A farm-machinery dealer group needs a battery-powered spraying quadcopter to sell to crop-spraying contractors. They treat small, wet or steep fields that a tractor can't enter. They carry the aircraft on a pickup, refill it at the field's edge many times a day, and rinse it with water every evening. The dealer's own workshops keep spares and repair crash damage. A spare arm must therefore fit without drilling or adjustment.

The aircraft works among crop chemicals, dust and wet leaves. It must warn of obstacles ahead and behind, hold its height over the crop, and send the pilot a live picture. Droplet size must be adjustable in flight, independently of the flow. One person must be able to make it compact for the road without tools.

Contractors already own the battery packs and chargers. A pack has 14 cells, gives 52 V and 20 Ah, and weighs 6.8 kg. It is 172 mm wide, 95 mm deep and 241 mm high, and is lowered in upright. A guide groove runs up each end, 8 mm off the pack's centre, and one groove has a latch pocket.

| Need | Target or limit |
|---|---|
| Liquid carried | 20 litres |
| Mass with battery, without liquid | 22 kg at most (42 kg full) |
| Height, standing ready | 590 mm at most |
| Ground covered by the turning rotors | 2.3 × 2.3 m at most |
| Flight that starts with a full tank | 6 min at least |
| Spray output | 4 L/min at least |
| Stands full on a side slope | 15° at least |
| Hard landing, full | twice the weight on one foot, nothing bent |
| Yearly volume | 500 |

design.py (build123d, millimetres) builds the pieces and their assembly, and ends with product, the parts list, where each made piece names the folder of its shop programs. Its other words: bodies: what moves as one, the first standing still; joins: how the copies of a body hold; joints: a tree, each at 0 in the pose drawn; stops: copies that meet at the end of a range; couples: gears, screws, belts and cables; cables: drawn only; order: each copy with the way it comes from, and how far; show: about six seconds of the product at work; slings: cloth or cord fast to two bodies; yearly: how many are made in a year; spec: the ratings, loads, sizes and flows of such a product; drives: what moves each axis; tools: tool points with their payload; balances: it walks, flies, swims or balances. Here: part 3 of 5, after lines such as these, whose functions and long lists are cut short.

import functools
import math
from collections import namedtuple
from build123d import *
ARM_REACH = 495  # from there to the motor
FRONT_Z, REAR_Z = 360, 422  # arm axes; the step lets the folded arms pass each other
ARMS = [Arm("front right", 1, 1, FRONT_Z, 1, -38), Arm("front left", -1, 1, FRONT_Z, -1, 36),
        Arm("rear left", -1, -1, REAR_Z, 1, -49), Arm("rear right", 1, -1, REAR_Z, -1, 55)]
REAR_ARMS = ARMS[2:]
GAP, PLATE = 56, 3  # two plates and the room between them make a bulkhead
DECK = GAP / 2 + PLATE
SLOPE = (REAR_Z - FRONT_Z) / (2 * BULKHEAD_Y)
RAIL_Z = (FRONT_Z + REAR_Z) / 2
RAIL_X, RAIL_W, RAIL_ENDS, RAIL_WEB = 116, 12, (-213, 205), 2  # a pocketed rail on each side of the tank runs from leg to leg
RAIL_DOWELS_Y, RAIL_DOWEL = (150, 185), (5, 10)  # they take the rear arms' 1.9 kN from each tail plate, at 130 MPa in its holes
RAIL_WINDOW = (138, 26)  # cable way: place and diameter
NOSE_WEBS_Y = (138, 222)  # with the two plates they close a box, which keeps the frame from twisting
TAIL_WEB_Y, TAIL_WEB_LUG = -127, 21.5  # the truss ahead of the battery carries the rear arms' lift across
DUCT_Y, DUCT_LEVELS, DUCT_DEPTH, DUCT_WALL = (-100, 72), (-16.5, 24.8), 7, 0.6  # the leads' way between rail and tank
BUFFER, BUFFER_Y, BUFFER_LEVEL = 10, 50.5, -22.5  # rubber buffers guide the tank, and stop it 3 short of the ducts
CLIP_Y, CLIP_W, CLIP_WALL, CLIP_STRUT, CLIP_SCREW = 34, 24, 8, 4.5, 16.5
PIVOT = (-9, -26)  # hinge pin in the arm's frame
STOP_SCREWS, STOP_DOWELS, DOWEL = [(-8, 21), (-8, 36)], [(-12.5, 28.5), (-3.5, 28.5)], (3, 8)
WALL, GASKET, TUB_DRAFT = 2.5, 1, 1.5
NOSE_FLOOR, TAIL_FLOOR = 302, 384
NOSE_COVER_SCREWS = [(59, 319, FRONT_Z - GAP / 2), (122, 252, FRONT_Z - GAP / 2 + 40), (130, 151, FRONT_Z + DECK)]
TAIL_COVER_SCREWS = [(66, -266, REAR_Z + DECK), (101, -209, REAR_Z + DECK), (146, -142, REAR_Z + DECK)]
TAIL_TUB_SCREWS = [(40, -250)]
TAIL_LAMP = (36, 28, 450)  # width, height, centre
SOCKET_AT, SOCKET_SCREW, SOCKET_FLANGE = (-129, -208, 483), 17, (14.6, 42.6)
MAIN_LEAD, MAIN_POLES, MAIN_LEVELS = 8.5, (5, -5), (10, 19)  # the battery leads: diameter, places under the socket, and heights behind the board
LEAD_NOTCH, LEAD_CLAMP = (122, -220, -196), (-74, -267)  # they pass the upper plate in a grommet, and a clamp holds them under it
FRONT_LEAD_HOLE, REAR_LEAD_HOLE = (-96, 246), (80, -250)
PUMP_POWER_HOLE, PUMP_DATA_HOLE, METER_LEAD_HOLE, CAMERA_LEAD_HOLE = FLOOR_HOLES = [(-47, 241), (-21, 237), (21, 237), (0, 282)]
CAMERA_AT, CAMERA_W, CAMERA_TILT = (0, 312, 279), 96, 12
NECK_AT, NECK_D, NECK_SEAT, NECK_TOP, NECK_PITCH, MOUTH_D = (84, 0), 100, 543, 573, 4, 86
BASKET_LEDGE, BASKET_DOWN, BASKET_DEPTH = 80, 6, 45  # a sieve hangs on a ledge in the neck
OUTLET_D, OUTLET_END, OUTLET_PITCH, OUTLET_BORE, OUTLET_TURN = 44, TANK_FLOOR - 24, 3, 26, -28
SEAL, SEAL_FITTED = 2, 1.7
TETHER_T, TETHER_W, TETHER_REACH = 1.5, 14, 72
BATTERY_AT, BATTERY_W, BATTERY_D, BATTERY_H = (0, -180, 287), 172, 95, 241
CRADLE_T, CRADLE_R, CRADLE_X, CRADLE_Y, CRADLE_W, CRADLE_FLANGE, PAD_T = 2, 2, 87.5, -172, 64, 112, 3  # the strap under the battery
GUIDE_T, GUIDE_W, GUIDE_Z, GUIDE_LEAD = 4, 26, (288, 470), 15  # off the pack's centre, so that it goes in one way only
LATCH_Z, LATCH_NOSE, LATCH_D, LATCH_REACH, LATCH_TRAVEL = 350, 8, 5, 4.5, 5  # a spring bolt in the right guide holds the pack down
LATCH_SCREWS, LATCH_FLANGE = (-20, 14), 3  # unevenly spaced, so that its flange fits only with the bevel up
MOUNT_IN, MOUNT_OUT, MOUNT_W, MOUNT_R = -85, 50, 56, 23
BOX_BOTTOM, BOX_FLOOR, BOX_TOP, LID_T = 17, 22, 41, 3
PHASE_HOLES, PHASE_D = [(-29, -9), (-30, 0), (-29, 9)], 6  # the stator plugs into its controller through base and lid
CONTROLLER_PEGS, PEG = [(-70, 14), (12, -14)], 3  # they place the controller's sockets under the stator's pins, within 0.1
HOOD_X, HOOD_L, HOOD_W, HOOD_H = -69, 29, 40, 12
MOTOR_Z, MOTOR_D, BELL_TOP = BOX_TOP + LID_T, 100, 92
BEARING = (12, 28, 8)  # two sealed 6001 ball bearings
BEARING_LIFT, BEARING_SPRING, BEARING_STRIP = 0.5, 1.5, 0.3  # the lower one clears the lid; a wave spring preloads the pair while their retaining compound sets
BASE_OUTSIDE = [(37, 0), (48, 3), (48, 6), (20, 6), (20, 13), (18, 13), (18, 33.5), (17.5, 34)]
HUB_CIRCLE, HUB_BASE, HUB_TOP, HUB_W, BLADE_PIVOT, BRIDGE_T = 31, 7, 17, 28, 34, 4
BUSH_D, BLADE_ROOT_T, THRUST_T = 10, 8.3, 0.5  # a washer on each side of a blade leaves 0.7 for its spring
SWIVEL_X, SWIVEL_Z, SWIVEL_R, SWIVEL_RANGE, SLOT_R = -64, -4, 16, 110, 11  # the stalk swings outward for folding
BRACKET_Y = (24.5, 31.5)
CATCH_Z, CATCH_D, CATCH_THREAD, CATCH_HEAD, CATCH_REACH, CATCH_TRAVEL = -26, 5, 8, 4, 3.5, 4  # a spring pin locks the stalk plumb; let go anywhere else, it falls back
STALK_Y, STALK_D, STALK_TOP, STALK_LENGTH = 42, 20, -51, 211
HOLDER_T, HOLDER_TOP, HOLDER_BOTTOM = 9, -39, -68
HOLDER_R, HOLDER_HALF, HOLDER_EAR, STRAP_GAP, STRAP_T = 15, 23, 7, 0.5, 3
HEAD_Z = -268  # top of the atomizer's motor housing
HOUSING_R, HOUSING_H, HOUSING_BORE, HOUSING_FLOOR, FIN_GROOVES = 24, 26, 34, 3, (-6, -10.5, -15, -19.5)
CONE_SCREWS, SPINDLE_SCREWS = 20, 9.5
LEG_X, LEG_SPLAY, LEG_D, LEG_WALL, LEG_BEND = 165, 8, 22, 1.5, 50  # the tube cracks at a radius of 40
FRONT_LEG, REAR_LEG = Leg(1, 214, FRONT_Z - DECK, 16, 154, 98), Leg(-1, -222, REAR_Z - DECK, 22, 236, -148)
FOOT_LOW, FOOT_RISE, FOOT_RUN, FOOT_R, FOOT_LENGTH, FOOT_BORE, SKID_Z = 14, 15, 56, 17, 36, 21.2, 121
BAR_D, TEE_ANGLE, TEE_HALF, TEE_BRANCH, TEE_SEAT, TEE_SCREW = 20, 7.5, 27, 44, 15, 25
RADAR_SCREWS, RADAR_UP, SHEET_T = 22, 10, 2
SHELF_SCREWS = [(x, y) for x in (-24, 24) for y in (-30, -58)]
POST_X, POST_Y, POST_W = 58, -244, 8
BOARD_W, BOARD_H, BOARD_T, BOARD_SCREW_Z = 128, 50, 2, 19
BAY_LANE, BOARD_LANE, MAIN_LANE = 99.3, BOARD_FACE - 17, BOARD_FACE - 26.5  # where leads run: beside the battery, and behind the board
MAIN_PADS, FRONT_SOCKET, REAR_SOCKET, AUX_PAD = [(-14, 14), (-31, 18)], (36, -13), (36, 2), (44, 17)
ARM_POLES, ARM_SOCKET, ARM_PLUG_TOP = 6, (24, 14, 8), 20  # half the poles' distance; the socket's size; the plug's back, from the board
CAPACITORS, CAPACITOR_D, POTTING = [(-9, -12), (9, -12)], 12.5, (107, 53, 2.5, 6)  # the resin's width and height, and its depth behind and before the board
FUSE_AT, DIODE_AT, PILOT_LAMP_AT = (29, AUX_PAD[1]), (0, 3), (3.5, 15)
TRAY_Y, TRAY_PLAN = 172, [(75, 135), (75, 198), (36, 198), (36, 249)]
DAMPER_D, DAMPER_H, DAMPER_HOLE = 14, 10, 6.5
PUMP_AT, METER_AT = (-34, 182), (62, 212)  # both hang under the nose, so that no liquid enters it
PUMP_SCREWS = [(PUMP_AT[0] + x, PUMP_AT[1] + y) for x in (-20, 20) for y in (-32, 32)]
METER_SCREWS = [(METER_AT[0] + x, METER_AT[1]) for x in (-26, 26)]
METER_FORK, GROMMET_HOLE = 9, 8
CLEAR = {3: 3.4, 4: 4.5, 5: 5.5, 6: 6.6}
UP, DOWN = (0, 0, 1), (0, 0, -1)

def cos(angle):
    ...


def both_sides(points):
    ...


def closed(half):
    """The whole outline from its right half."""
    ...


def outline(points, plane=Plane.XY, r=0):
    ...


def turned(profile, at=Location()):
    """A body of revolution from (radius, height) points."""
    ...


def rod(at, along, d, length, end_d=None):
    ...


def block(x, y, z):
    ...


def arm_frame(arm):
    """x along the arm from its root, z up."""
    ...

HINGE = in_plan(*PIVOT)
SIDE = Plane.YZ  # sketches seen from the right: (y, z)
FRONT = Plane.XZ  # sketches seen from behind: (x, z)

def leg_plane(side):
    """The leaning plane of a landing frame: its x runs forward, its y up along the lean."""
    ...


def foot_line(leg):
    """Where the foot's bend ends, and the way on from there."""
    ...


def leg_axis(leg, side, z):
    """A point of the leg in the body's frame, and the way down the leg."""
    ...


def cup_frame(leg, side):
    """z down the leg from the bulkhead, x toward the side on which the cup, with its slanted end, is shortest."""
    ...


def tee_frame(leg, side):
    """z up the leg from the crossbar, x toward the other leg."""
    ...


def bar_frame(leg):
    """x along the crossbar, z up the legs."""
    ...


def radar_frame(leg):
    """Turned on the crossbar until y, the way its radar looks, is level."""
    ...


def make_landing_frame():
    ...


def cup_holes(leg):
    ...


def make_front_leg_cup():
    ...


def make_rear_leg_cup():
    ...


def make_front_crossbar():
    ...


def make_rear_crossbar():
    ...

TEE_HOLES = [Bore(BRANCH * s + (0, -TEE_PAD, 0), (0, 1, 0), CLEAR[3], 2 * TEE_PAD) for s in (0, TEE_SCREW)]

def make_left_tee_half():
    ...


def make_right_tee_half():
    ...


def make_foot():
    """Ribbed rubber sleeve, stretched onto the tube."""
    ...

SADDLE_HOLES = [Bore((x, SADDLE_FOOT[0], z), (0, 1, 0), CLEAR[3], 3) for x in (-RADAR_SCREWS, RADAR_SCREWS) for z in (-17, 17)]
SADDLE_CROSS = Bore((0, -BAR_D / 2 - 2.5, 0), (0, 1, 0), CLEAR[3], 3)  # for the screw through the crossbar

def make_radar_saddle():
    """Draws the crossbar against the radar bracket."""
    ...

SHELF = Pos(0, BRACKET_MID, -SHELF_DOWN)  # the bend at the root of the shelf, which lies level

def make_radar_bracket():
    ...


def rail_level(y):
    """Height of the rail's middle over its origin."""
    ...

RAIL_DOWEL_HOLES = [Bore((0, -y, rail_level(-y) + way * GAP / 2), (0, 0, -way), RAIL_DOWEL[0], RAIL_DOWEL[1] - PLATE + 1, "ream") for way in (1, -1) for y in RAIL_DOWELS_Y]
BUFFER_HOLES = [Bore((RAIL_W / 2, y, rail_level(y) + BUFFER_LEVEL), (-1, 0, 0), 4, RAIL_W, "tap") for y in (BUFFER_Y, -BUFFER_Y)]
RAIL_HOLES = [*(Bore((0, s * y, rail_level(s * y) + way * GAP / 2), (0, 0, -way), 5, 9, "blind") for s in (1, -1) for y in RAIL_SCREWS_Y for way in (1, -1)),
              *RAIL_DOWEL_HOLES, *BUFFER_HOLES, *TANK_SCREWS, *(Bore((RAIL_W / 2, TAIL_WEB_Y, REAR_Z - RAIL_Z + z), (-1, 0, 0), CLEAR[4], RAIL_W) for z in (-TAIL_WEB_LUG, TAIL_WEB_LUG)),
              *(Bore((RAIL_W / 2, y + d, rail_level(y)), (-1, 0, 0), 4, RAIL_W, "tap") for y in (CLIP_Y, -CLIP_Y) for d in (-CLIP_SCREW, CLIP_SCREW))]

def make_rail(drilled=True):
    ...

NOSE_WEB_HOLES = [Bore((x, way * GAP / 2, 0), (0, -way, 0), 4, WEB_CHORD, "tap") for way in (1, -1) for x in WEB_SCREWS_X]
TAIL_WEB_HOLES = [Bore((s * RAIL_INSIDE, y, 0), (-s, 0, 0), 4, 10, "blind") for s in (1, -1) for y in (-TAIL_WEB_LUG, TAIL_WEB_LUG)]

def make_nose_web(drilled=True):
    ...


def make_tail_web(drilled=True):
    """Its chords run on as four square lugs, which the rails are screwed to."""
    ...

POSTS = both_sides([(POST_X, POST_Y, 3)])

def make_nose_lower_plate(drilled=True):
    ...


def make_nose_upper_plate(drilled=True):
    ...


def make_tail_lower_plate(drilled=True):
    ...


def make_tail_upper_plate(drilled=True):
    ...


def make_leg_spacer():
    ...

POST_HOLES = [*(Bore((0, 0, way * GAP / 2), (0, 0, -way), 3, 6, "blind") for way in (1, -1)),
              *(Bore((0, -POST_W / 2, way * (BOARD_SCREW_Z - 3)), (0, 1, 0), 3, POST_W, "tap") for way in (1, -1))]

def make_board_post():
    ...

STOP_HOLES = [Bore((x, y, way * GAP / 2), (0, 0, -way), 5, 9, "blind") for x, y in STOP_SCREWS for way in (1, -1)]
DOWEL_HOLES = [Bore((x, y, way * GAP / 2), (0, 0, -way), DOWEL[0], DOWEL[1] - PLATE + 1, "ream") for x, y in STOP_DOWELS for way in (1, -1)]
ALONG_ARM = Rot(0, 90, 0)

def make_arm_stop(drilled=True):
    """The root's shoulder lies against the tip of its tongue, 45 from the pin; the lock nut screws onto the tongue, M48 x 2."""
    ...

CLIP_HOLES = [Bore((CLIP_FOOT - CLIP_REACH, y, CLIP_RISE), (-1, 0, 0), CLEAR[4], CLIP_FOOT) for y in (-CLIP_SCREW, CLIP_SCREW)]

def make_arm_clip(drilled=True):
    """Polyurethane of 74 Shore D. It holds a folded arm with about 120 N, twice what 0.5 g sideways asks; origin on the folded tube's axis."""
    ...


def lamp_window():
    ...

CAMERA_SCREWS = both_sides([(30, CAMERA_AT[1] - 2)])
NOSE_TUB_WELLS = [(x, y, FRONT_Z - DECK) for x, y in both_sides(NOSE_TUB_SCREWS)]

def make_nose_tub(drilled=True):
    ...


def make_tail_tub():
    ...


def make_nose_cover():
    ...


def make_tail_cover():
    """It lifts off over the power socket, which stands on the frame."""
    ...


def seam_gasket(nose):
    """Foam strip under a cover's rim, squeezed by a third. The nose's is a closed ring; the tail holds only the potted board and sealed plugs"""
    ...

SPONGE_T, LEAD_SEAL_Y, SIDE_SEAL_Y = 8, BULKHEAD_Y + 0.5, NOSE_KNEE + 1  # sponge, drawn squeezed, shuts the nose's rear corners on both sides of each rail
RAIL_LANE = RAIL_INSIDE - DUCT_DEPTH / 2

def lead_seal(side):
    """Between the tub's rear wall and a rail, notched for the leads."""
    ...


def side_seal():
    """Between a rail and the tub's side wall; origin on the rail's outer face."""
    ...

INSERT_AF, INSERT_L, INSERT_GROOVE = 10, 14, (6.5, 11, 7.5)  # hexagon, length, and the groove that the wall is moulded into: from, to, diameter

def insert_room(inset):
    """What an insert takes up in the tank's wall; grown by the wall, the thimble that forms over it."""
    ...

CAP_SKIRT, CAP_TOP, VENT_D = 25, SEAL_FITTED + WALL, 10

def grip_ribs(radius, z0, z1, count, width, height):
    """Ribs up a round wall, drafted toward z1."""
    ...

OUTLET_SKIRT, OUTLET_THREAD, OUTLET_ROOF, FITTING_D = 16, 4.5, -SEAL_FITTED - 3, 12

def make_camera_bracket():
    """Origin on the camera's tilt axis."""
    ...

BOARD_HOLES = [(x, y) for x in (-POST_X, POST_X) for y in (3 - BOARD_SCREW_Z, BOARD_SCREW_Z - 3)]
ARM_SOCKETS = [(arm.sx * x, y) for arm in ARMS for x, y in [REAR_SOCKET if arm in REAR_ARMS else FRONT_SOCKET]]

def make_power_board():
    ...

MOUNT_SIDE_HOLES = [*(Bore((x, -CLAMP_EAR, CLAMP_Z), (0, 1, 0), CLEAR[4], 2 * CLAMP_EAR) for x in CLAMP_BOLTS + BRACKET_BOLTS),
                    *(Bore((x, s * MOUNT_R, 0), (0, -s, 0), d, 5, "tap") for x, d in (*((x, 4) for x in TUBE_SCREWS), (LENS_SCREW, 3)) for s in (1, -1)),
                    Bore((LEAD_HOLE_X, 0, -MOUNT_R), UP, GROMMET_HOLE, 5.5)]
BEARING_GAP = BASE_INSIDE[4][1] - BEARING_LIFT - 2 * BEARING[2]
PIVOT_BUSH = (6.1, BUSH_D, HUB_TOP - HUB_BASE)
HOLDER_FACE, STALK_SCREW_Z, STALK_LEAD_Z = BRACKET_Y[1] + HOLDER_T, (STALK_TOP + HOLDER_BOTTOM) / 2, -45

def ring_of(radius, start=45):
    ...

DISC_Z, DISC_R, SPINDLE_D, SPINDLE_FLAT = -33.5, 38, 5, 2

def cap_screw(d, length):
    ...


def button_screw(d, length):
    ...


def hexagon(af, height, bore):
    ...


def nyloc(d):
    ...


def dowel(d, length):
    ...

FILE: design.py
def tank_insert():
    """Bolted into the mould; the wall melts on round its hexagon and into its groove, and holds it with 1 kN."""
    return insert_room(0) - rod((0, 0, 0), UP, 5, INSERT_L - 2)


def tank_buffer():
    with BuildPart() as part:
        add(rod((0, 0, 0), UP, BUFFER, BUFFER))
        fillet(part.edges().group_by(Axis.Z)[-1], 3)
        add(rod((0, 0, 0), DOWN, 4, 10))
    return part.part


def cable_duct():
    """Stuck to a rail's inner face, its lid toward the tank; origin in its middle plane, at the rail's centre."""
    low, high = DUCT_LEVELS
    with BuildPart() as part:
        with BuildSketch(FRONT.offset(-DUCT_Y[0])):
            with Locations((0, rail_level(DUCT_Y[0]) + (low + high) / 2)):
                RectangleRounded(DUCT_DEPTH, high - low, 1.6)
                RectangleRounded(DUCT_DEPTH - 2 * DUCT_WALL, high - low - 2 * DUCT_WALL, 1, mode=Mode.SUBTRACT)
        extrude(amount=(DUCT_Y[1] - DUCT_Y[0]) * math.hypot(1, SLOPE), dir=Vector(0, 1, -SLOPE).normalized())
    return part.part


def blade_spring():
    """1.15 high when free and 0.7 as fitted, where it holds the blade flat with 240 N."""
    high = HUB_TOP - HUB_BASE - BLADE_ROOT_T - 2 * THRUST_T
    return turned([(5.1, 0), (10, high - 0.5), (10, high), (5.1, 0.5)])


def wave_spring(bore, outside, gap, strip):
    """Three waves, drawn 0.1 into each face of its gap."""
    def section(angle):
        z = (gap + 0.2 - strip) * (1 - cos(3 * angle)) / 2 - 0.1
        return outline([(bore / 2, z), (outside / 2, z), (outside / 2, z + strip), (bore / 2, z + strip)], FRONT).outer_wire().rotate(Axis.Z, angle)
    wave = Solid.make_loft([section(angle) for angle in range(30, 151, 15)])
    return wave + [wave.rotate(Axis.Z, angle) for angle in (120, 240)]


def catch_body():
    """Origin on its shoulder, z outward."""
    bore = CATCH_D / 2 + 0.05
    return turned([(bore, 0.3 - HOLDER_T), (CATCH_THREAD / 2, 0.3 - HOLDER_T), (CATCH_THREAD / 2, 0), (bore, 0)]) + hexagon(10, CATCH_HEAD, 2 * bore)


def catch_pin():
    r, tip = CATCH_D / 2, -HOLDER_T - CATCH_REACH
    return turned([(0, tip), (r - 0.5, tip), (r, tip + 0.5), (r, CATCH_HEAD), (4.5, CATCH_HEAD), (4.5, CATCH_HEAD + 3), (7, CATCH_HEAD + 5), (7, CATCH_HEAD + 7), (0, CATCH_HEAD + 8)])


def stator():
    """36 wound teeth on a spoked ring."""
    with BuildPart() as part:
        with BuildSketch():
            Circle(33)
            with PolarLocations(39, 36):
                Rectangle(12.5, 2.6)
            with PolarLocations(44.3, 36):
                Rectangle(1.4, 6.2)
            with PolarLocations(24.5, 8, 22.5):
                Circle(4.2, mode=Mode.SUBTRACT)
            Circle(BASE_OUTSIDE[5][0] + 0.03, mode=Mode.SUBTRACT)
        extrude(amount=20)
        with BuildSketch(Plane.XY.offset(-3.5)):
            with PolarLocations(38.2, 36):
                Rectangle(9.6, 5.4)
        extrude(amount=27)
        add(turned([(29, -3), (33.5, -3), (33.5, 0), (29, 0)]))
    return part.part


PHASE_SOCKET, PHASE_PIN = BOX_FLOOR + 16, (4, 9)


def phase_plug():
    """Three sleeved pins under the stator, which also clock it in the base; heights from the arm's axis."""
    with BuildPart() as part:
        add(block((-31, -25), (-12.2, 12.2), (MOTOR_Z + 7, MOTOR_Z + 10)))
        add([rod((x, y, PHASE_SOCKET), UP, PHASE_D, MOTOR_Z + 8 - PHASE_SOCKET) for x, y in PHASE_HOLES])
        add([turned([(0, -PHASE_PIN[1]), (1, -PHASE_PIN[1]), (PHASE_PIN[0] / 2, 1.5 - PHASE_PIN[1]), (PHASE_PIN[0] / 2, 0), (0, 0)], Pos(x, y, PHASE_SOCKET)) for x, y in PHASE_HOLES])
    return part.part


def magnet_ring():
    """Steel yoke with 42 magnets; origin on its top."""
    with BuildPart() as part:
        add(turned([(48.5, -32), (MOTOR_D / 2 - 1, -32), (MOTOR_D / 2, -30), (MOTOR_D / 2, 0), (48.5, 0)]))
        with BuildSketch(Plane.XY.offset(-26)):
            with PolarLocations(47.1, 42):
                Rectangle(3, 5.8)
        extrude(amount=20)
    return part.part


def finned_case(w, d, h, fins, sockets):
    """A sealed module: finned top and a row of keyed, sealed sockets on each face that is named."""
    with BuildPart() as part:
        with BuildSketch():
            RectangleRounded(w, d, 3)
        extrude(amount=h)
        chamfer(part.edges().group_by(Axis.Z)[-1], 1.5)
        if fins:
            with BuildSketch(Plane.XY.offset(h)):
                with GridLocations(4, 0, fins, 1):
                    Rectangle(2, d - 12)
            extrude(amount=-1.5, mode=Mode.SUBTRACT)
        for way, count in sockets:
            deep, wide = (w, d) if way % 180 == 0 else (d, w)
            for k in range(count):
                across = (k + 0.5 - count / 2) * (wide - 8) / count
                add(block((deep / 2 - 1, deep / 2 + SOCKET), (across - 2.8, across + 2.8), (h / 2 - 3.5, h / 2 + 3.5)).rotate(Axis.Z, way))
    return part.part


SOCKET = 4  # how far a module's plugged sockets stand out
TRAY_TOP = FRONT_Z + DECK + DAMPER_H + SHEET_T
BAY_FLOOR = FRONT_Z - GAP / 2
Module = namedtuple("Module", "at size fins sockets")
AUTOPILOT = Module((0, TRAY_Y, TRAY_TOP), (54, 44, 18), 9, [(0, 1), (180, 1), (90, 1)])
SATELLITE = Module((0, 227, TRAY_TOP), (34, 28, 22), 0, [(270, 1)])  # on the centre line, far from the power leads and from the tank's shadow
RADIO = Module((60, TRAY_Y, TRAY_TOP), (28, 36, 18), 4, [(180, 1), (90, 3)])
HUB = Module((0, 271, BAY_FLOOR), (72, 38, 14), 0, [(0, 3), (180, 5), (90, 1), (270, 3)])
POWER_UNIT = Module((0, 312, BAY_FLOOR), (56, 22, 14), 10, [(0, 1), (180, 1), (270, 1)])


def module(m):
    return finned_case(*m.size, m.fins, m.sockets)


def socket_of(m, way, k=0):
    """The mouth of a module's socket."""
    (w, d, h), count = m.size, dict(m.sockets)[way]
    deep, wide = (w, d) if way % 180 == 0 else (d, w)
    return Vector(m.at) + Vector(deep / 2 + SOCKET, (k + 0.5 - count / 2) * (wide - 8) / count, h / 2).rotate(Axis.Z, way)


def motor_controller():
    with BuildPart() as part:
        with BuildSketch():
            with Locations((-19, 0)):
                RectangleRounded(118, 35, 5)
        extrude(amount=14)
        add([rod((HOOD_X, y, 14), UP, 12.5, 15) for y in (-7.5, 7.5)])
        add([dowel(PEG, 2 * PEG).moved(Pos(x, y, -PEG)) for x, y in CONTROLLER_PEGS])
        add([rod((x, y, 14), UP, 7.5, PHASE_SOCKET - BOX_FLOOR - 14) for x, y in PHASE_HOLES])
        add([rod((x, y, PHASE_SOCKET - BOX_FLOOR), DOWN, PHASE_PIN[0], PHASE_PIN[1] + 1) for x, y in PHASE_HOLES], mode=Mode.SUBTRACT)
    return part.part


def spindle_motor():
    with BuildPart() as part:
        add(turned([(SPINDLE_D / 2 + 0.02, -2), (5.5, -2), (5.5, 0), (16.5, 0), (16.5, 20.5), (14.5, 22.5), (0, 22.5), (0, 16), (SPINDLE_D / 2 + 0.02, 16)]))
        add([rod((x, y, 0), UP, 3, 7) for x, y in ring_of(SPINDLE_SCREWS)], mode=Mode.SUBTRACT)
    return part.part


SPINDLE_END = DISC_Z + 2.4 - HOUSING_FLOOR


def spindle():
    return turned([(1.5, SPINDLE_END), (SPINDLE_D / 2, SPINDLE_END), (SPINDLE_D / 2, 16), (0, 16), (0, SPINDLE_END + 8), (1.5, SPINDLE_END + 8)]) - block((SPINDLE_FLAT, 4), (-3, 3), (SPINDLE_END, SPINDLE_END + 11))


VALVE_X, VALVE_TOP, SPOUT_END, VALVE_NUT_X = 33, 25, 7.5, 19.15
ORIFICE_X, ORIFICE_D = 10.5, 1.8


def drip_valve():
    """Its orifice points down at the disc, inside the vanes. It takes 2 bar at full flow and 0.3 at 1 L/min, so both sides get the same within 4%.
    The knob at its side lets the air out. Origin on the spout's axis, at the atomizer's."""
    with BuildPart() as part:
        add([rod((VALVE_X, 0, -5.5), UP, 13, 20), rod((VALVE_X, 0, 14.5), UP, 16, 7), rod((VALVE_X, 0, 21.5), UP, 12, VALVE_TOP - 21.5), rod((SPOUT_END, 0, 0), (1, 0, 0), 6, VALVE_X - SPOUT_END), rod((22.4, 0, 0), (1, 0, 0), 10, 8), rod((VALVE_X + 5, 0, 2), (1, 0, 0), 7, 5)])
        add([rod((VALVE_X, 0, -2), UP, 5, 30), rod((SPOUT_END + 1.2, 0, 0), (1, 0, 0), 4, VALVE_X - SPOUT_END - 1.2), rod((ORIFICE_X, 0, 0), DOWN, ORIFICE_D, 4)], mode=Mode.SUBTRACT)
    return part.part


TIE_X, TIE_HOSE, TIE_EYE = 212, 27.5, 12
SKID_TIE_Y, SKID_TIE_HOSE, LEG_TIES, LEG_TIE_LEADS = 70, 18.6, (232, 246), 16


def cable_tie(tube, line, offset, crossed=False):
    """Round a tube along x, with an eye for a line that lies offset along y, beside the tube or crossed over it."""
    with BuildPart() as part:
        add([rod((-2.4, 0, 0), (1, 0, 0), tube + 2.6, 4.8), block((-2.4, 2.4), (-3.5, 3.5), (-tube / 2 - 5.5, -tube / 2))])
        eye = Plane((0, offset, 0), z_dir=UP if crossed else (1, 0, 0)).offset(-2.4)
        add(rod(eye.origin, eye.z_dir, line + 3, 4.8))
        add([rod((-10, 0, 0), (1, 0, 0), tube, 20), rod(eye.offset(-5).origin, eye.z_dir, line + 0.4, 15)], mode=Mode.SUBTRACT)
    return part.part


BATTERY_FOOT, BATTERY_HEAD, BATTERY_BAND, GROOVE_X = 24, 190, 22, CRADLE_X - GUIDE_T - 0.3


def battery_plan(z, less=0, grooved=True):
    with BuildSketch(Plane.XY.offset(z)) as plan:
        RectangleRounded(BATTERY_W, BATTERY_D - 2 * less, 7)
        if grooved:
            with Locations(*both_sides([(GROOVE_X + 5, CRADLE_Y - BATTERY_AT[1])])):
                Rectangle(10, GUIDE_W + 0.8, mode=Mode.SUBTRACT)
    return plan.sketch


def battery_cells():
    """The guides' grooves run on from the foot; the right one has the pocket for the latch."""
    y, z = CRADLE_Y - BATTERY_AT[1], LATCH_Z - BATTERY_AT[2] - LATCH_D / 2 - 0.3
    with BuildPart() as part:
        extrude(battery_plan(BATTERY_FOOT, 3), BATTERY_HEAD - BATTERY_FOOT)
        add(block((GROOVE_X - 5, GROOVE_X), (y - 4, y + 4), (z, z + 10)), mode=Mode.SUBTRACT)
    return part.part


def battery_foot():
    with BuildPart() as part:
        extrude(battery_plan(0), BATTERY_FOOT)
        add([block((-58, 58), sorted((s * 45, s * 50)), (0, 8)) for s in (1, -1)], mode=Mode.SUBTRACT)
    return part.part


STRAP_X, STRAP_Z, BATTERY_LEAD = 58, BATTERY_H - 9, (-BATTERY_W / 2 - 4, 24, BATTERY_H - 11)


def battery_head():
    """Holds the management board, with four guarded corner posts, a notched rim, the strap's ribbed eyes, the button and the lead's outlet."""
    with BuildPart() as part:
        extrude(battery_plan(BATTERY_HEAD, grooved=False), BATTERY_BAND)
        with BuildSketch(Plane.XY.offset(BATTERY_HEAD + BATTERY_BAND)):
            RectangleRounded(BATTERY_W - 3, BATTERY_D - 3, 6)
        extrude(amount=BATTERY_H - BATTERY_HEAD - BATTERY_BAND, taper=2)
        add([block(sorted((s * 62, s * 78)), (0.5 - BATTERY_D / 2, BATTERY_D / 2 - 0.5), (BATTERY_HEAD + BATTERY_BAND, BATTERY_H)) for s in (1, -1)])
        add([Solid.extrude(outline(closed([(14, BATTERY_H - 11), (20, BATTERY_H - 5)]), FRONT.offset(s * 41)), (0, -s * 9, 0)) for s in (1, -1)], mode=Mode.SUBTRACT)
        add([block((-64, 64), (-50, 50), (BATTERY_H - 6, BATTERY_H)), block((-90, 90), (-14, 14), (BATTERY_H - 6, BATTERY_H)), block((-72, 72), (-20, 20), (STRAP_Z, BATTERY_H))], mode=Mode.SUBTRACT)
        add([block((-42, 42), sorted((s * 25, s * 42)), (BATTERY_H - 7.5, BATTERY_H)) for s in (1, -1)], mode=Mode.SUBTRACT)
        add([block(sorted((s * (STRAP_X + 7), s * 73)), (-20, 20), (STRAP_Z + 3, BATTERY_H - 4)) for s in (1, -1)])
        add([block(sorted((s * (STRAP_X + 7), s * 73)), (y - 2, y + 2), (BATTERY_H - 6, BATTERY_H)) for s in (1, -1) for y in (-10, 0, 10)], mode=Mode.SUBTRACT)
        add(block((BATTERY_LEAD[0], -80), (14, 34), (BATTERY_H - 16, BATTERY_H - 6)))
        with BuildSketch(SIDE.offset(80)):
            with Locations((0, BATTERY_H - 18)):
                SlotOverall(32, 15)
        extrude(amount=5.5)
    return part.part


def battery_strap():
    with BuildPart() as part:
        with BuildSketch(FRONT):
            with BuildLine():
                ThreePointArc((-STRAP_X - 6, 0), (0, 40), (STRAP_X + 6, 0))
                ThreePointArc((-STRAP_X - 2.5, 0), (0, 37), (STRAP_X + 2.5, 0))
                Line((-STRAP_X - 6, 0), (-STRAP_X - 2.5, 0))
                Line((STRAP_X + 6, 0), (STRAP_X + 2.5, 0))
            make_face()
        extrude(amount=12, both=True)
        for s in (1, -1):
            loop = Edge.make_three_point_arc((s * (STRAP_X - 2), 0, 2), (s * 38, 0, 15), (s * 26, 0, 33.5))
            sweep(Plane(loop @ 0, (0, 1, 0), loop % 0) * Face.make_rect(22, 2), loop)
        add([block(sorted((s * (STRAP_X - 4), s * 72)), (-20, 20), (0, 3)) for s in (1, -1)])
    return part.part


LATCH_GRIP, LATCH_BARREL = CRADLE_T + GUIDE_T, 17


def latch_shank(z0, z1, play=0):
    """Its flat keeps the bolt from turning in the body."""
    return rod((0, 0, z0), UP, LATCH_D + 2 * play, z1 - z0) - block((-LATCH_D, LATCH_D), (LATCH_D / 2 - 0.6 + play, LATCH_D), (z0, z1))


def latch_body():
    """Origin under its flange, z outward, x up."""
    low, high = LATCH_SCREWS
    with BuildPart() as part:
        with BuildSketch():
            with Locations(((low + high) / 2, 0)):
                SlotCenterToCenter(high - low, 12)
            with Locations((low, 0), (high, 0)):
                Circle(CLEAR[3] / 2, mode=Mode.SUBTRACT)
        extrude(amount=LATCH_FLANGE)
        add([rod((0, 0, 0), DOWN, LATCH_NOSE, LATCH_GRIP), rod((0, 0, 0), UP, 10, LATCH_BARREL)])
        add(latch_shank(-LATCH_GRIP, LATCH_BARREL, 0.05), mode=Mode.SUBTRACT)
    return part.part


def latch_bolt():
    """The pack pushes its bevel aside on the way down; the knob frees it. x points up."""
    r, tip = LATCH_D / 2, -LATCH_GRIP - LATCH_REACH
    with BuildPart() as part:
        add([latch_shank(tip, LATCH_BARREL), turned([(0, 0), (5, 0), (5, 5), (9, 8), (9, 11), (0, 12)], Pos(0, 0, LATCH_BARREL))])
        extrude(outline([(0.3 - r, tip), (r, tip), (r, tip + LATCH_REACH - 0.3)], FRONT), r, both=True, mode=Mode.SUBTRACT)
    return part.part


def rounded_bar(w, d, r, z0, z1):
    with BuildPart() as part:
        with BuildSketch(Plane.XY.offset(z0)):
            RectangleRounded(w, d, r)
        extrude(amount=z1 - z0)
    return part.part


SOCKET_DOWN, PLUG_SEAT, PLUG_TOP = -12, 3.5, 30


def power_socket():
    with BuildPart() as part:
        add([rounded_bar(*SOCKET_FLANGE, 4.5, 0, 2), rounded_bar(12.6, 24.6, 4, SOCKET_DOWN, 12)])
        add([rod((0, s * SOCKET_SCREW, 0), UP, CLEAR[3], 2) for s in (1, -1)], mode=Mode.SUBTRACT)
    return part.part


def power_plug():
    with BuildPart() as part:
        add([rounded_bar(16, 27.4, 5, PLUG_SEAT, 18), rounded_bar(17.5, 29, 5.5, 18, 22), rounded_bar(13, 23, 5, 22, PLUG_TOP)])
        add(rounded_bar(12.6, 24.6, 4, 2, 12), mode=Mode.SUBTRACT)
    return part.part


def socket_cap():
    """Shuts the socket when the plug is out; it stands open beside it, on a collar round the socket."""
    opened = Pos(10.5, 0, 14) * ALONG_ARM
    with BuildPart() as part:
        add([rounded_bar(16, 27.4, 5, 2, PLUG_SEAT), block((7, 19), (-7, 7), (2, PLUG_SEAT)), block((17.5, 19), (-7, 7), (2, 8)), rounded_bar(16, 28, 5.5, 0, 9).moved(opened)])
        add([rounded_bar(12.4, 24.4, 4, 2, PLUG_SEAT), rounded_bar(12.4, 24.4, 4, 0, 7.5).moved(opened)], mode=Mode.SUBTRACT)
    return part.part


def edge_grommet():
    """Slides into the upper plate's notch, and grips both battery leads; origin under the socket, on the plate's underside."""
    inner, low, high = -LEAD_NOTCH[0] - SOCKET_AT[0], *(y - SOCKET_AT[1] for y in LEAD_NOTCH[1:])
    with BuildPart() as part:
        add([block((-inner, inner), (low - 0.1, high + 0.1), (0, PLATE)), *(block((-inner, inner), (low - 1.3, high + 1.3), z) for z in ((-1.5, 0), (PLATE, PLATE + 1.5)))])
        add([rod((0, y, -2), UP, MAIN_LEAD, PLATE + 4) for y in MAIN_POLES], mode=Mode.SUBTRACT)
    return part.part


CLAMP_T = 1.6


def lead_clamp():
    """A rubber-lined loop round both battery leads; origin at its screw, on the plate's underside."""
    y, (low, high) = MAIN_LANE - LEAD_CLAMP[1], (level - GAP / 2 for level in MAIN_LEVELS)
    with BuildPart() as part:
        with BuildSketch(SIDE):
            add(outline([(4.5, 0), (y - CLAMP_T, 0), (y - CLAMP_T, high), (y + CLAMP_T, high), (y + CLAMP_T, -CLAMP_T), (4.5, -CLAMP_T)]))
            with Locations((y, (low + high) / 2)):
                SlotCenterToCenter(high - low, MAIN_LEAD + 2 * CLAMP_T, rotation=90)
                SlotCenterToCenter(high - low, MAIN_LEAD, rotation=90, mode=Mode.SUBTRACT)
        extrude(amount=5, both=True)
        add(rod((0, 0, 0), DOWN, CLEAR[3], CLAMP_T), mode=Mode.SUBTRACT)
    return part.part


SOCKET_POST = SOCKET_AT[2] - REAR_Z - DECK


def socket_post():
    return hexagon(5.5, SOCKET_POST, 3) + [rod((0, 0, -5), UP, 3, 5), rod((0, 0, 0), UP, 4, SOCKET_POST - 9)]


def arm_socket():
    """Soldered into the power board; a groove keys its plug."""
    w, d, h = ARM_SOCKET
    with BuildPart() as part:
        add(rounded_bar(w, d, 3, 0, h))
        add([rounded_bar(w - 4, d - 4, 2, 2, h), block((-1, 1), (0, d / 2 - 1), (2, h))], mode=Mode.SUBTRACT)
    return part.part


def arm_plug():
    """An elbow: its two leads leave sideways."""
    w, d, h = ARM_SOCKET
    return rounded_bar(w, d, 3, h, ARM_PLUG_TOP) + [rounded_bar(w - 4, d - 4, 2, 2, h), block((-1, 1), (0, d / 2 - 1), (2, h))]


def board_potting():
    """Cast round the power board with its leads and sockets in place; only the copperless ends, the capacitors' cans and the sockets' mouths stand out."""
    w, h, behind, before = POTTING
    with BuildPart() as part:
        add(rounded_bar(w, h, 1, -behind, BOARD_T + before))
        add(block((-BOARD_W / 2, BOARD_W / 2), (-BOARD_H / 2, BOARD_H / 2), (0, BOARD_T)), mode=Mode.SUBTRACT)
        add([rounded_bar(*ARM_SOCKET[:2], 3, BOARD_T, BOARD_T + before).moved(Pos(*p)) for p in ARM_SOCKETS], mode=Mode.SUBTRACT)
        add([rod((*p, BOARD_T), UP, d, before) for places, d in ((CAPACITORS, CAPACITOR_D + 0.6), (MAIN_PADS, 9.5), ([AUX_PAD], 4.4)) for p in places], mode=Mode.SUBTRACT)
        add([rounded_bar(x, y, 0.5, BOARD_T, BOARD_T + z).moved(Pos(*p)) for p, (x, y, z) in ((FUSE_AT, (17, 8, 5)), (DIODE_AT, (10, 7, 3)), (PILOT_LAMP_AT, (12, 3, 1.5)))], mode=Mode.SUBTRACT)
    return part.part


PUMP_PORT, PUMP_AXIS, COLLET_DEPTH = (-46, 38, 26), 27, 11


def pump():
    """Diaphragm head with two push-in collets, crankcase on its foot, and the motor's stator."""
    x, y, z = PUMP_PORT
    with BuildPart() as part:
        add([rounded_bar(54, 76, 5, 0, 3), block((-25, 25), (-24, 24), (3, 48)), block((-58, -25), (-26, 26), (2, 50)), rod((25, 0, PUMP_AXIS), (1, 0, 0), 40, 30)])
        add([rod((-58, py, pz), (-1, 0, 0), 5.5, 3) for py in (-20, 0, 20) for pz in (8, 44)])
        add([rod((x, 0, z), (0, s, 0), d + more, y - less) for s, d in ((1, 12), (-1, 8)) for more, less in ((7, 3), (3, 0))])
        add([rod((x, 0, z), (0, 1, 0), 9, y), rod((x, 0, z), (0, -1, 0), 6, y), rod((x - 7, 0, z), (1, 0, 0), 32, 14), rod((0, 0, PUMP_AXIS), (1, 0, 0), 8.04, 56)], mode=Mode.SUBTRACT)
        add([rod((x, s * y, z), (0, -s, 0), d, COLLET_DEPTH) for s, d in ((1, 12), (-1, 8))], mode=Mode.SUBTRACT)
        add([rod((px - PUMP_AT[0], py - PUMP_AT[1], 0), UP, CLEAR[3], 3) for px, py in PUMP_SCREWS], mode=Mode.SUBTRACT)
    return part.part


def pump_rotor():
    return turned([(0, 0), (4, 0), (4, 56), (20.5, 56), (20.5, 28), (24, 28), (24, 59), (21, 62), (0, 62)])


METER_PORT = (0, 24, 20)


def flow_meter():
    """One push-in inlet in front, two measured outlets behind."""
    _, y, z = METER_PORT
    with BuildPart() as part:
        add([rounded_bar(60, 12, 4, 0, 3), rounded_bar(42, 30, 5, 0, 32), rod((0, 0, z), (0, 1, 0), 12, y), *(rod((s * METER_FORK, 0, z), (0, -1, 0), 12, y) for s in (1, -1))])
        add([rod((0, 0, z), (0, 1, 0), 6, y), rod((-METER_FORK - 4, 0, z), (1, 0, 0), 7, 2 * METER_FORK + 8), *(rod((s * METER_FORK, 0, z), (0, -1, 0), 6, y) for s in (1, -1))], mode=Mode.SUBTRACT)
        add([rod((px - METER_AT[0], 0, 0), UP, CLEAR[3], 3) for px, _ in METER_SCREWS], mode=Mode.SUBTRACT)
    return part.part


COCK_TOP, COCK_AXIS, COCK_BOTTOM, COCK_PLUG, COCK_BORE, COCK_SHOULDER, COCK_SPOUT = -10, -20, -30, 13, 8, 12, 24
FITTING_STUB, STRAINER_THREAD, STRAINER_LENGTH = 10, 7, 48


def outlet_fitting():
    """Body of a three-way cock, with the strainer's port toward -x and the drain toward +x; origin on its flange, under the seal."""
    with BuildPart() as part:
        add(turned([(0, COCK_BOTTOM), (10, COCK_BOTTOM), (10, -4), (12, -4), (12, 0), (FITTING_D / 2, 0), (FITTING_D / 2, FITTING_STUB), (0, FITTING_STUB)]))
        add([rod((0, 0, COCK_AXIS), (s, 0, 0), d, length) for s, d, length in ((-1, 16, COCK_SHOULDER), (-1, FITTING_D, COCK_SHOULDER + STRAINER_THREAD), (1, 11, COCK_SPOUT))])
        add([rod((0, 0, COCK_BOTTOM), UP, COCK_PLUG + 0.1, COCK_TOP - COCK_BOTTOM), rod((0, 0, COCK_TOP), UP, COCK_BORE, FITTING_STUB - COCK_TOP),
             rod((-COCK_SPOUT, 0, COCK_AXIS), (1, 0, 0), COCK_BORE, 2 * COCK_SPOUT)], mode=Mode.SUBTRACT)
    return part.part


def cock_plug():
    """Its handle points the way that the tank runs: to the strainer, across to shut, or to the drain."""
    with BuildPart() as part:
        add([rod((0, 0, COCK_TOP), DOWN, COCK_PLUG, COCK_TOP - COCK_BOTTOM), rod((0, 0, COCK_BOTTOM), DOWN, 17, 4), rounded_bar(28, 5, 2, COCK_BOTTOM - 12, COCK_BOTTOM - 4).moved(Pos(-7, 0))])
        add([rod((0, 0, COCK_TOP), DOWN, COCK_BORE, COCK_TOP - COCK_AXIS + COCK_BORE / 2 + 1), rod((0, 0, COCK_AXIS), (-1, 0, 0), COCK_BORE - 0.5, COCK_PLUG)], mode=Mode.SUBTRACT)
    return part.part


def strainer():
    """Behind the cock, so that its barrel can be unscrewed and rinsed under a full tank; the hose sits in a collet."""
    collet = STRAINER_LENGTH - COLLET_DEPTH
    with BuildPart() as part:
        add(turned([(FITTING_D / 2, 0), (8.5, 0), (8.5, 7), (12, 9), (12, collet - 2), (9.5, collet), (9.5, STRAINER_LENGTH), (6, STRAINER_LENGTH), (6, collet), (4, collet), (4, collet - 4),
                    (10, collet - 4), (10, 11), (4, 11), (4, STRAINER_THREAD), (FITTING_D / 2, STRAINER_THREAD)]))
        add(grip_ribs(12, 12, 24, 12, 3, 1))
    return part.part


def filler_basket():
    """Its rim lies on the neck's ledge; the bar across it is its handle."""
    r, rim = BASKET_LEDGE / 2 - 0.5, MOUTH_D / 2 - 0.5
    with BuildPart() as part:
        add(turned([(0, -BASKET_DEPTH), (r - 5, -BASKET_DEPTH), (r, 0), (rim, 0), (rim, 2), (r - 1, 2), (r - 6, 1 - BASKET_DEPTH), (0, 1 - BASKET_DEPTH)]))
        add([block((-r, r), (-1.5, 1.5), (3 - BASKET_DEPTH, -8)).rotate(Axis.Z, a) for a in range(0, 180, 15)], mode=Mode.SUBTRACT)
        add(block((0.5 - r, r - 0.5), (-1, 1), (-2, 2)))
    return part.part


def vent_valve():
    """Its button also holds the tether's eye; origin on the cap's top."""
    top = TETHER_T + 0.3
    return turned([(1, -6), (4.5, -6), (VENT_D / 2 + 0.6, -3.6), (VENT_D / 2 + 0.15, -3.6), (VENT_D / 2 + 0.15, top), (11, top), (11, top + 2), (9, top + 3), (1, top + 3)])


def grommet(hole, bore, length):
    """Push-in rubber bush; its flange lies on z = 0."""
    r = hole / 2 + 0.2
    return turned([(bore / 2, -length), (r - 0.5, -length), (r, 0.5 - length), (r, 0), (r + 1.5, 0), (r + 1, 1.5), (bore / 2, 1.5)])


ARM_LEADS = ((5, -3), (5, 3), (3, 9))  # diameter and level of minus, plus and data; data lies below in the front arms


def grip_grommet():
    """Lines a rail's window and grips the arm's three leads; x is the way of their levels."""
    with BuildPart() as part:
        add([grommet(RAIL_WINDOW[1] + 0.2, RAIL_WINDOW[1] - 4, RAIL_W), rod((0, 0, -1.5), UP, RAIL_WINDOW[1] - 3, 3)])
        add([rod((level, 0, -2), UP, d, 4) for d, level in ARM_LEADS], mode=Mode.SUBTRACT)
    return part.part


def damper():
    """A hollow ball; its two necks are pulled through plate and tray."""
    neck, top = DAMPER_HOLE / 2 + 0.1, DAMPER_H + SHEET_T
    ball = lambda wall: Solid.make_sphere(DAMPER_D / 2 - wall, Plane((0, 0, DAMPER_H / 2))) & rod((0, 0, wall), UP, DAMPER_D + 2, DAMPER_H - 2 * wall)
    with BuildPart() as part:
        add([ball(0), turned([(0, -PLATE - 1.5), (neck, -PLATE - 1.5), (neck + 0.8, -PLATE), (neck, -PLATE), (neck, top), (neck + 0.8, top), (neck, top + 1.5), (0, top + 1.5)])])
        add([ball(1.2), rod((0, 0, -PLATE - 2), UP, 4, top + PLATE + 4)], mode=Mode.SUBTRACT)
    return part.part


CAMERA_LAMPS, CAMERA_FACE = (-33, 33), 14

def camera():
    with BuildPart() as part:
        with BuildSketch(FRONT):
            RectangleRounded(CAMERA_W, 30, 11)
        extrude(amount=CAMERA_FACE, both=True)
        add([rod((x, CAMERA_FACE, 0), (0, 1, 0), 22, 3) for x in (*CAMERA_LAMPS, 0)])
        add([*(rod((x, CAMERA_FACE, 0), (0, 1, 0), 17, 3) for x in CAMERA_LAMPS), rod((0, CAMERA_FACE + 3, 0), (0, -1, 0), 17, 5, 8)], mode=Mode.SUBTRACT)
        add([rod((s * CAMERA_W / 2, 0, 0), (-s, 0, 0), 3, 8) for s in (1, -1)], mode=Mode.SUBTRACT)
    return part.part


def camera_lamp():
    return turned([(0, 0), (8.5, 0), (8.5, 2), (5, 3.6), (0, 4)])


RADAR_W, RADAR_T, RADAR_BACK, RADAR_CORNER = 66, 21, 4, 44


def radar():
    """A case on a back plate with four corner screws. Origin on its back, at the crossbar's height; it looks along y."""
    with BuildPart() as part:
        with BuildSketch(FRONT):
            with Locations((0, RADAR_UP)):
                RectangleRounded(RADAR_W, RADAR_W, 8)
        extrude(amount=-RADAR_T)
        add([block(sorted((s * (RADAR_W / 2 - 1.5), s * RADAR_W)), (y, y + 2), (-10, 30)) for s in (1, -1) for y in (6, 14)], mode=Mode.SUBTRACT)
        corners = [(x, RADAR_BACK, RADAR_UP + z) for x, z in ring_of(RADAR_CORNER)]
        add([rod(p, (0, 1, 0), 9, RADAR_T - RADAR_BACK - 6) for p in corners], mode=Mode.SUBTRACT)
        add(rounded_bar(RADAR_W + 4, RADAR_W + 4, 4, -RADAR_BACK, 0).moved(FRONT.location * Pos(0, RADAR_UP)))
        add([button_screw(3, 3).moved(Plane(p, z_dir=(0, 1, 0)).location) for p in corners])
        add([rod((h.at[0], 0, h.at[2]), (0, 1, 0), 3, 7) for h in (*SADDLE_HOLES, SADDLE_CROSS)], mode=Mode.SUBTRACT)
    return part.part


def radome():
    with BuildPart() as part:
        with BuildSketch(FRONT.offset(-RADAR_T)):
            with Locations((0, RADAR_UP)):
                RectangleRounded(RADAR_W - 6, RADAR_W - 6, 6)
        extrude(amount=-3, taper=15)
    return part.part


HEIGHT_RADAR = (88, 72, -36)  # width, length, middle


def height_radar():
    w, d, y = HEIGHT_RADAR
    with BuildPart() as part:
        add([rounded_bar(w, d, 8, -8, 0).moved(Pos(0, y)), rounded_bar(w - 5, d - 5, 8, -20, -8).moved(Pos(0, y))])
        add([rod((px, py, 0), DOWN, 3, 8) for px, py in SHELF_SCREWS], mode=Mode.SUBTRACT)
    return part.part


ANTENNA_STUD = 8


def antenna():
    with BuildPart() as part:
        add([rod((0, 0, -ANTENNA_STUD), UP, 6.35, ANTENNA_STUD), rod((0, 0, 0), UP, 11, 8), rod((0, 0, 8), UP, 9, 12), Solid.make_sphere(6, Plane((0, 0, 20)), -90, 90)])
        add([rod((0, 0, 20), (1, 0, -0.08), 10, 24), rod((0, 0, 20), (1, 0, -0.08), 8.6, 138, 7)])
    return part.part


LAMP_BACK = -279


def tail_lamp():
    with BuildPart() as part:
        add(lamp_window() & block((-30, 30), (-289.5, -280), (400, 500)))
        add(block((-TAIL_LAMP[0] / 2 - 2, TAIL_LAMP[0] / 2 + 2), (-284.6, LAMP_BACK), (TAIL_LAMP[2] - 15, TAIL_LAMP[2] + 15)))
    return part.part


# ================================================================ where things go
def copies(piece, places):
    return [place * piece for place in places]


def facing(at, way):
    """A screw's place: its head toward way."""
    return Plane(at, z_dir=way).location


def heads(holes, frame=Location(), above=0):
    """Places of the screws that go into these holes, with their heads so far above the mouths."""
    return [frame * facing(Vector(h.at) - Vector(h.along) * above, -Vector(h.along)) for h in holes]


def tails(holes, frame=Location()):
    """Places of the nuts at the holes' far ends."""
    return [frame * facing(Vector(h.at) + Vector(h.along) * h.depth, h.along) for h in holes]


def hinge_frame(arm):
    """Root and stop lie upside down on two of the arms."""
    return arm_frame(arm) * Rot(0 if arm.hand > 0 else 180, 0, 0)


def pin_frame(arm):
    return arm_frame(arm) * Pos(PIVOT[0], arm.hand * PIVOT[1], 0)


def motor_frame(arm, z=0):
    return arm_frame(arm) * Pos(ARM_REACH, 0, z)


def rotor_frame(arm, z=0):
    return Location(motor_frame(arm, BELL_TOP + z).position, (0, 0, arm.rotor))


def blade_frames(arm, z):
    return [rotor_frame(arm, z) * Rot(0, 0, turn) * Pos(BLADE_PIVOT, 0, 0) for turn in (0, 180)]


def swivel_frame(arm):
    return motor_frame(arm, SWIVEL_Z) * Pos(SWIVEL_X, 0, 0) * Rot(0, 0, 0 if arm.hand > 0 else 180)


def head_frame(arm, z=0):
    return motor_frame(arm, SWIVEL_Z + HEAD_Z + z) * Pos(SWIVEL_X, arm.hand * STALK_Y, 0)


def lens_frame(arm):
    return motor_frame(arm) * Pos(MOUNT_OUT, 0, 0) * ALONG_ARM


def clip_frames():
    x = HINGE[0] - PIVOT[1]
    return [Pos(s * x, side * CLIP_Y, z) * Rot(0, 0, 90 - 90 * s) * Rot(90 - 90 * side, 0, 0) for s in (1, -1) for side, z in ((1, FRONT_Z), (-1, REAR_Z))]


def foot_frame(leg, side):
    start, way = foot_line(leg)
    return leg_plane(side).location * facing(start + way * 2, way)


LEGS = [(leg, side) for side in (1, -1) for leg in (FRONT_LEG, REAR_LEG)]
RAILS = [Pos(s * RAIL_X, 0, RAIL_Z) for s in (1, -1)]
POST_FRAMES = [Pos(x, y, REAR_Z) for x, y, _ in POSTS]
BOARD_FRAME = Pos(0, POST_Y - POST_W / 2, REAR_Z) * Rot(90, 0, 0)
CAMERA_FRAME = Pos(CAMERA_AT) * Rot(-CAMERA_TILT, 0, 0)
CAP_FRAME = Pos(*NECK_AT, NECK_TOP)
OUTLET_UNDER = OUTLET_END + OUTLET_ROOF - SEAL_FITTED
COCK_FRAME = Pos(0, 0, OUTLET_UNDER) * Rot(0, 0, OUTLET_TURN)
STRAINER_FRAME = COCK_FRAME * Pos(-COCK_SHOULDER, 0, COCK_AXIS) * Rot(0, -90, 0)
GAP_Z = MOTOR_Z + BEARING_LIFT + BEARING[2]
BEARING_Z = (GAP_Z - BEARING[2], GAP_Z + BEARING_GAP)
STATOR_Z = MOTOR_Z + BASE_OUTSIDE[4][1]
WIDE_WASHER, THICK_WASHER = 2, 3
BUSH_END = BRACKET_Y[1] + PIVOT_BUSH[2]
BLADE_Z = HUB_TOP - THRUST_T - BLADE_ROOT_T / 2
NOSE_WEBS = [Pos(0, y, FRONT_Z) * Rot(90, 0, 0) for y in NOSE_WEBS_Y]
TAIL_WEB = Pos(0, TAIL_WEB_Y, REAR_Z) * Rot(90, 0, 0)
LATCH_FRAME = Plane((CRADLE_X + CRADLE_T, CRADLE_Y, LATCH_Z), UP, (1, 0, 0)).location
PUMP_FRAME, METER_FRAME = Pos(*PUMP_AT, NOSE_FLOOR) * Rot(180, 0, 0), Pos(*METER_AT, NOSE_FLOOR) * Rot(0, 180, 0)
SKID_TIE = Plane(leg_plane(-1).from_local_coords((SKID_TIE_Y, SKID_Z)), (0, -1, 0), UP).location
STANDOFF = NOSE_COVER_SCREWS[1][2] - BAY_FLOOR


def on_swivel(arm, y):
    return swivel_frame(arm) * facing((0, y, 0), (0, 1, 0))


def catch_frame(arm):
    return swivel_frame(arm) * facing((0, HOLDER_FACE, CATCH_Z), (0, 1, 0))


def window_frame(arm):
    return Plane((arm.sx * (RAIL_X + RAIL_W / 2), arm.sy * RAIL_WINDOW[0], arm.z), (0, 0, -arm.sy), (arm.sx, 0, 0)).location


def sleeve_frame(arm):
    return swivel_frame(arm) * Pos(0, STALK_Y, HOLDER_BOTTOM)


def leg_tie_frame(z):
    """On the front left leg: x down the leg, y toward the other leg."""
    at, down = leg_axis(FRONT_LEG, -1, z)
    return Plane(at, down, down.cross(Vector(1, 0, 0))).location


def lead_grommets():
    """In the rear motor mounts, the stalk holders, the tail's lower plate and the nose's floor."""
    mounts = [p for a in REAR_ARMS for p in heads(MOUNT_SIDE_HOLES[-1:], motor_frame(a))]
    holders = [swivel_frame(a) * facing((a.hand * HOLDER_HALF, STALK_Y, STALK_LEAD_Z), (a.hand, 0, 0)) for a in REAR_ARMS]
    return [*mounts, *holders, Pos(*REAR_LEAD_HOLE, REAR_Z - GAP / 2), *(facing((*p, NOSE_FLOOR), DOWN) for p in FLOOR_HOLES)]


def bulkhead_screws(way):
    """M5 screws through the upper or the lower plates, into rails and arm stops."""
    rails = [p for rail in RAILS for p in heads([h for h in RAIL_HOLES if h.kind == "blind" and h.along[2] == -way], rail, PLATE)]
    return rails + [p for a in ARMS for p in heads([h for h in STOP_HOLES if h.along[2] == -way * a.hand], hinge_frame(a), PLATE)]


if __name__ == "__main__":
    assembly = Compound(children=[
        *copies(make_rail(), RAILS),  # Rail
        *copies(dowel(*RAIL_DOWEL), [p for rail in RAILS for p in heads(RAIL_DOWEL_HOLES, rail, PLATE - RAIL_DOWEL[1])]),  # Rail dowel
        *copies(tank_buffer(), [*tails(BUFFER_HOLES, RAILS[0]), *heads(BUFFER_HOLES, RAILS[1])]),  # Tank buffer
        Pos(0, 0, FRONT_Z - DECK) * make_nose_lower_plate(),  # Nose lower plate-1
        Pos(0, 0, FRONT_Z + GAP / 2) * make_nose_upper_plate(),  # Nose upper plate-1
        Pos(0, 0, REAR_Z - DECK) * make_tail_lower_plate(),  # Tail lower plate-1
        Pos(0, 0, REAR_Z + GAP / 2) * make_tail_upper_plate(),  # Tail upper plate-1
        TAIL_WEB * make_tail_web(),  # Tail web-1
        *copies(make_nose_web(), NOSE_WEBS),  # Nose web
        *copies(button_screw(4, 8), [p for way in (1, -1) for web in NOSE_WEBS for p in heads([h for h in NOSE_WEB_HOLES if h.along[1] == way], web, PLATE)]),  # Nose web screw
        *copies(button_screw(4, 20), heads(TAIL_WEB_HOLES, TAIL_WEB, RAIL_W)),  # Tail web screw
        *copies(cable_duct(), [Pos(s * RAIL_LANE, 0, RAIL_Z) for s in (1, -1)]),  # Cable duct
        *copies(grip_grommet(), map(window_frame, ARMS)),  # Grip grommet
        *copies(make_arm_stop(), map(hinge_frame, ARMS)),  # Arm stop
        *copies(dowel(*DOWEL), [p for a in ARMS for p in heads(DOWEL_HOLES, hinge_frame(a), PLATE - DOWEL[1])]),  # Stop dowel
        *copies(button_screw(5, 10), bulkhead_screws(-1)),  # Lower plate screw
        *copies(button_screw(5, 10), bulkhead_screws(1)),  # Upper plate screw
        *copies(make_leg_spacer(), [Pos(leg_axis(leg, s, leg.top_z)[0]) * Pos(0, 0, DECK) for leg, s in LEGS]),  # Leg spacer
        *copies(make_board_post(), POST_FRAMES),  # Board post
        *copies(button_screw(3, 8), [p for hole in POST_HOLES[1::-1] for post in POST_FRAMES for p in heads([hole], post, PLATE)]),  # Post screw
        BOARD_FRAME * make_power_board(),  # Power board-1
        *copies(arm_socket(), [BOARD_FRAME * Pos(*p, BOARD_T) for p in ARM_SOCKETS]),  # Arm socket
        *copies(arm_plug(), [BOARD_FRAME * Pos(*p, BOARD_T) for p in ARM_SOCKETS]),  # Arm plug
        BOARD_FRAME * board_potting(),  # Board potting-1
        *copies(button_screw(3, 8), [BOARD_FRAME * Pos(x, y, BOARD_T) for x, y in BOARD_HOLES]),  # Board screw
        *copies(make_arm_clip(), clip_frames()),  # Arm clip
        *copies(button_screw(4, 12), [p for clip in clip_frames() for p in heads(CLIP_HOLES, clip)]),  # Clip screw

        make_nose_tub(),  # Nose tub-1
        make_nose_cover(),  # Nose cover-1
        make_tail_tub(),  # Tail tub-1
        make_tail_cover(),  # Tail cover-1
        seam_gasket(True),  # Nose gasket-1
        lead_seal(1),  # Right lead seal-1
        lead_seal(-1),  # Left lead seal-1
        *copies(side_seal(), [Pos(s * (RAIL_X + RAIL_W / 2), SIDE_SEAL_Y, FRONT_Z) * Rot(0, 0, 90 - 90 * s) for s in (1, -1)]),  # Side seal
        seam_gasket(False),  # Right tail gasket-1
        mirror(seam_gasket(False), SIDE),  # Left tail gasket-1
        *copies(button_screw(3, 6), [facing((x, y, z - WALL), DOWN) for x, y, z in NOSE_TUB_WELLS]),  # Nose tub screw
        *copies(button_screw(3, 10), [facing((x, y, TAIL_FLOOR), DOWN) for x, y in both_sides(TAIL_TUB_SCREWS)]),  # Tail tub screw
        *copies(cap_screw(3, 6), [Pos(x, y, z + WALL) for x, y, z in both_sides(NOSE_COVER_SCREWS + TAIL_COVER_SCREWS)]),  # Cover screw
        *copies(hexagon(5.5, STANDOFF, 3), [Pos(x, y, BAY_FLOOR) for x, y, _ in both_sides(NOSE_COVER_SCREWS[1:2])]),  # Standoff
        *copies(button_screw(3, 8), [facing((x, y, FRONT_Z - DECK), DOWN) for x, y, _ in both_sides(NOSE_COVER_SCREWS[1:2])]),  # Standoff screw

        *copies(make_landing_frame(), [leg_plane(s).location for s in (1, -1)]),  # Landing frame
        *copies(make_foot(), [foot_frame(*leg) for leg in LEGS]),  # Foot
        *copies(make_front_leg_cup(), [cup_frame(FRONT_LEG, s) for s in (1, -1)]),  # Front leg cup
        *copies(make_rear_leg_cup(), [cup_frame(REAR_LEG, s) for s in (1, -1)]),  # Rear leg cup
        *copies(button_screw(4, 35), [p for leg in LEGS for p in heads(cup_holes(leg[0])[2:], cup_frame(*leg))]),  # Cup bolt
        *copies(nyloc(4), [p for leg in LEGS for p in tails(cup_holes(leg[0])[2:], cup_frame(*leg))]),  # Cup nut
        *copies(cap_screw(6, 70), [Pos(leg_axis(leg, s, leg.top_z)[0]) * Pos(0, 0, 2 * DECK) for leg, s in LEGS]),  # Leg bolt
        *copies(make_left_tee_half(), [tee_frame(*leg) for leg in LEGS]),  # Left tee half
        *copies(make_right_tee_half(), [tee_frame(*leg) for leg in LEGS]),  # Right tee half
        *copies(button_screw(3, 35), [p for leg in LEGS for p in heads(TEE_HOLES[:1], tee_frame(*leg))]),  # Tee bolt
        *copies(nyloc(3), [p for leg in LEGS for p in tails(TEE_HOLES[:1], tee_frame(*leg))]),  # Tee nut
        *copies(button_screw(3, 35), [p for leg in LEGS for p in heads(TEE_HOLES[1:], tee_frame(*leg))]),  # Crossbar bolt
        *copies(nyloc(3), [p for leg in LEGS for p in tails(TEE_HOLES[1:], tee_frame(*leg))]),  # Crossbar nut
        bar_frame(FRONT_LEG) * make_front_crossbar(),  # Front crossbar-1
        bar_frame(REAR_LEG) * make_rear_crossbar(),  # Rear crossbar-1
        *copies(make_radar_bracket(), map(radar_frame, (FRONT_LEG, REAR_LEG))),  # Radar bracket
        *copies(make_radar_saddle(), map(radar_frame, (FRONT_LEG, REAR_LEG))),  # Radar saddle
        *copies(radar(), [radar_frame(leg) * Pos(0, BAR_D / 2 + SHEET_T, 0) for leg in (FRONT_LEG, REAR_LEG)]),  # Radar
        *copies(radome(), [radar_frame(leg) * Pos(0, BAR_D / 2 + SHEET_T, 0) for leg in (FRONT_LEG, REAR_LEG)]),  # Radome
        *copies(button_screw(3, 10), [p for leg in (FRONT_LEG, REAR_LEG) for p in heads(SADDLE_HOLES, radar_frame(leg))]),  # Radar screw
        *copies(button_screw(3, 30), [p for leg in (FRONT_LEG, REAR_LEG) for p in heads([SADDLE_CROSS], radar_frame(leg))]),  # Radar bolt
        radar_frame(FRONT_LEG) * SHELF * Pos(0, 0, -SHEET_T / 2) * height_radar(),  # Height radar-1
        *copies(button_screw(3, 8), [radar_frame(FRONT_LEG) * SHELF * Pos(x, y, SHEET_T / 2) for x, y in SHELF_SCREWS]),  # Shelf screw
        *copies(cable_tie(LEG_D, 6, LEG_TIE_LEADS), map(leg_tie_frame, LEG_TIES)),  # Leg tie
        SKID_TIE * cable_tie(LEG_D, 12, SKID_TIE_HOSE, crossed=True),  # Skid tie-1

        Pos(CAMERA_AT) * make_camera_bracket(),  # Camera bracket-1
        *copies(button_screw(3, 10), [facing((x, y, NOSE_FLOOR - SHEET_T), DOWN) for x, y in CAMERA_SCREWS]),  # Camera bolt
        *copies(nyloc(3), [Pos(x, y, NOSE_FLOOR + WALL) for x, y in CAMERA_SCREWS]),  # Camera nut
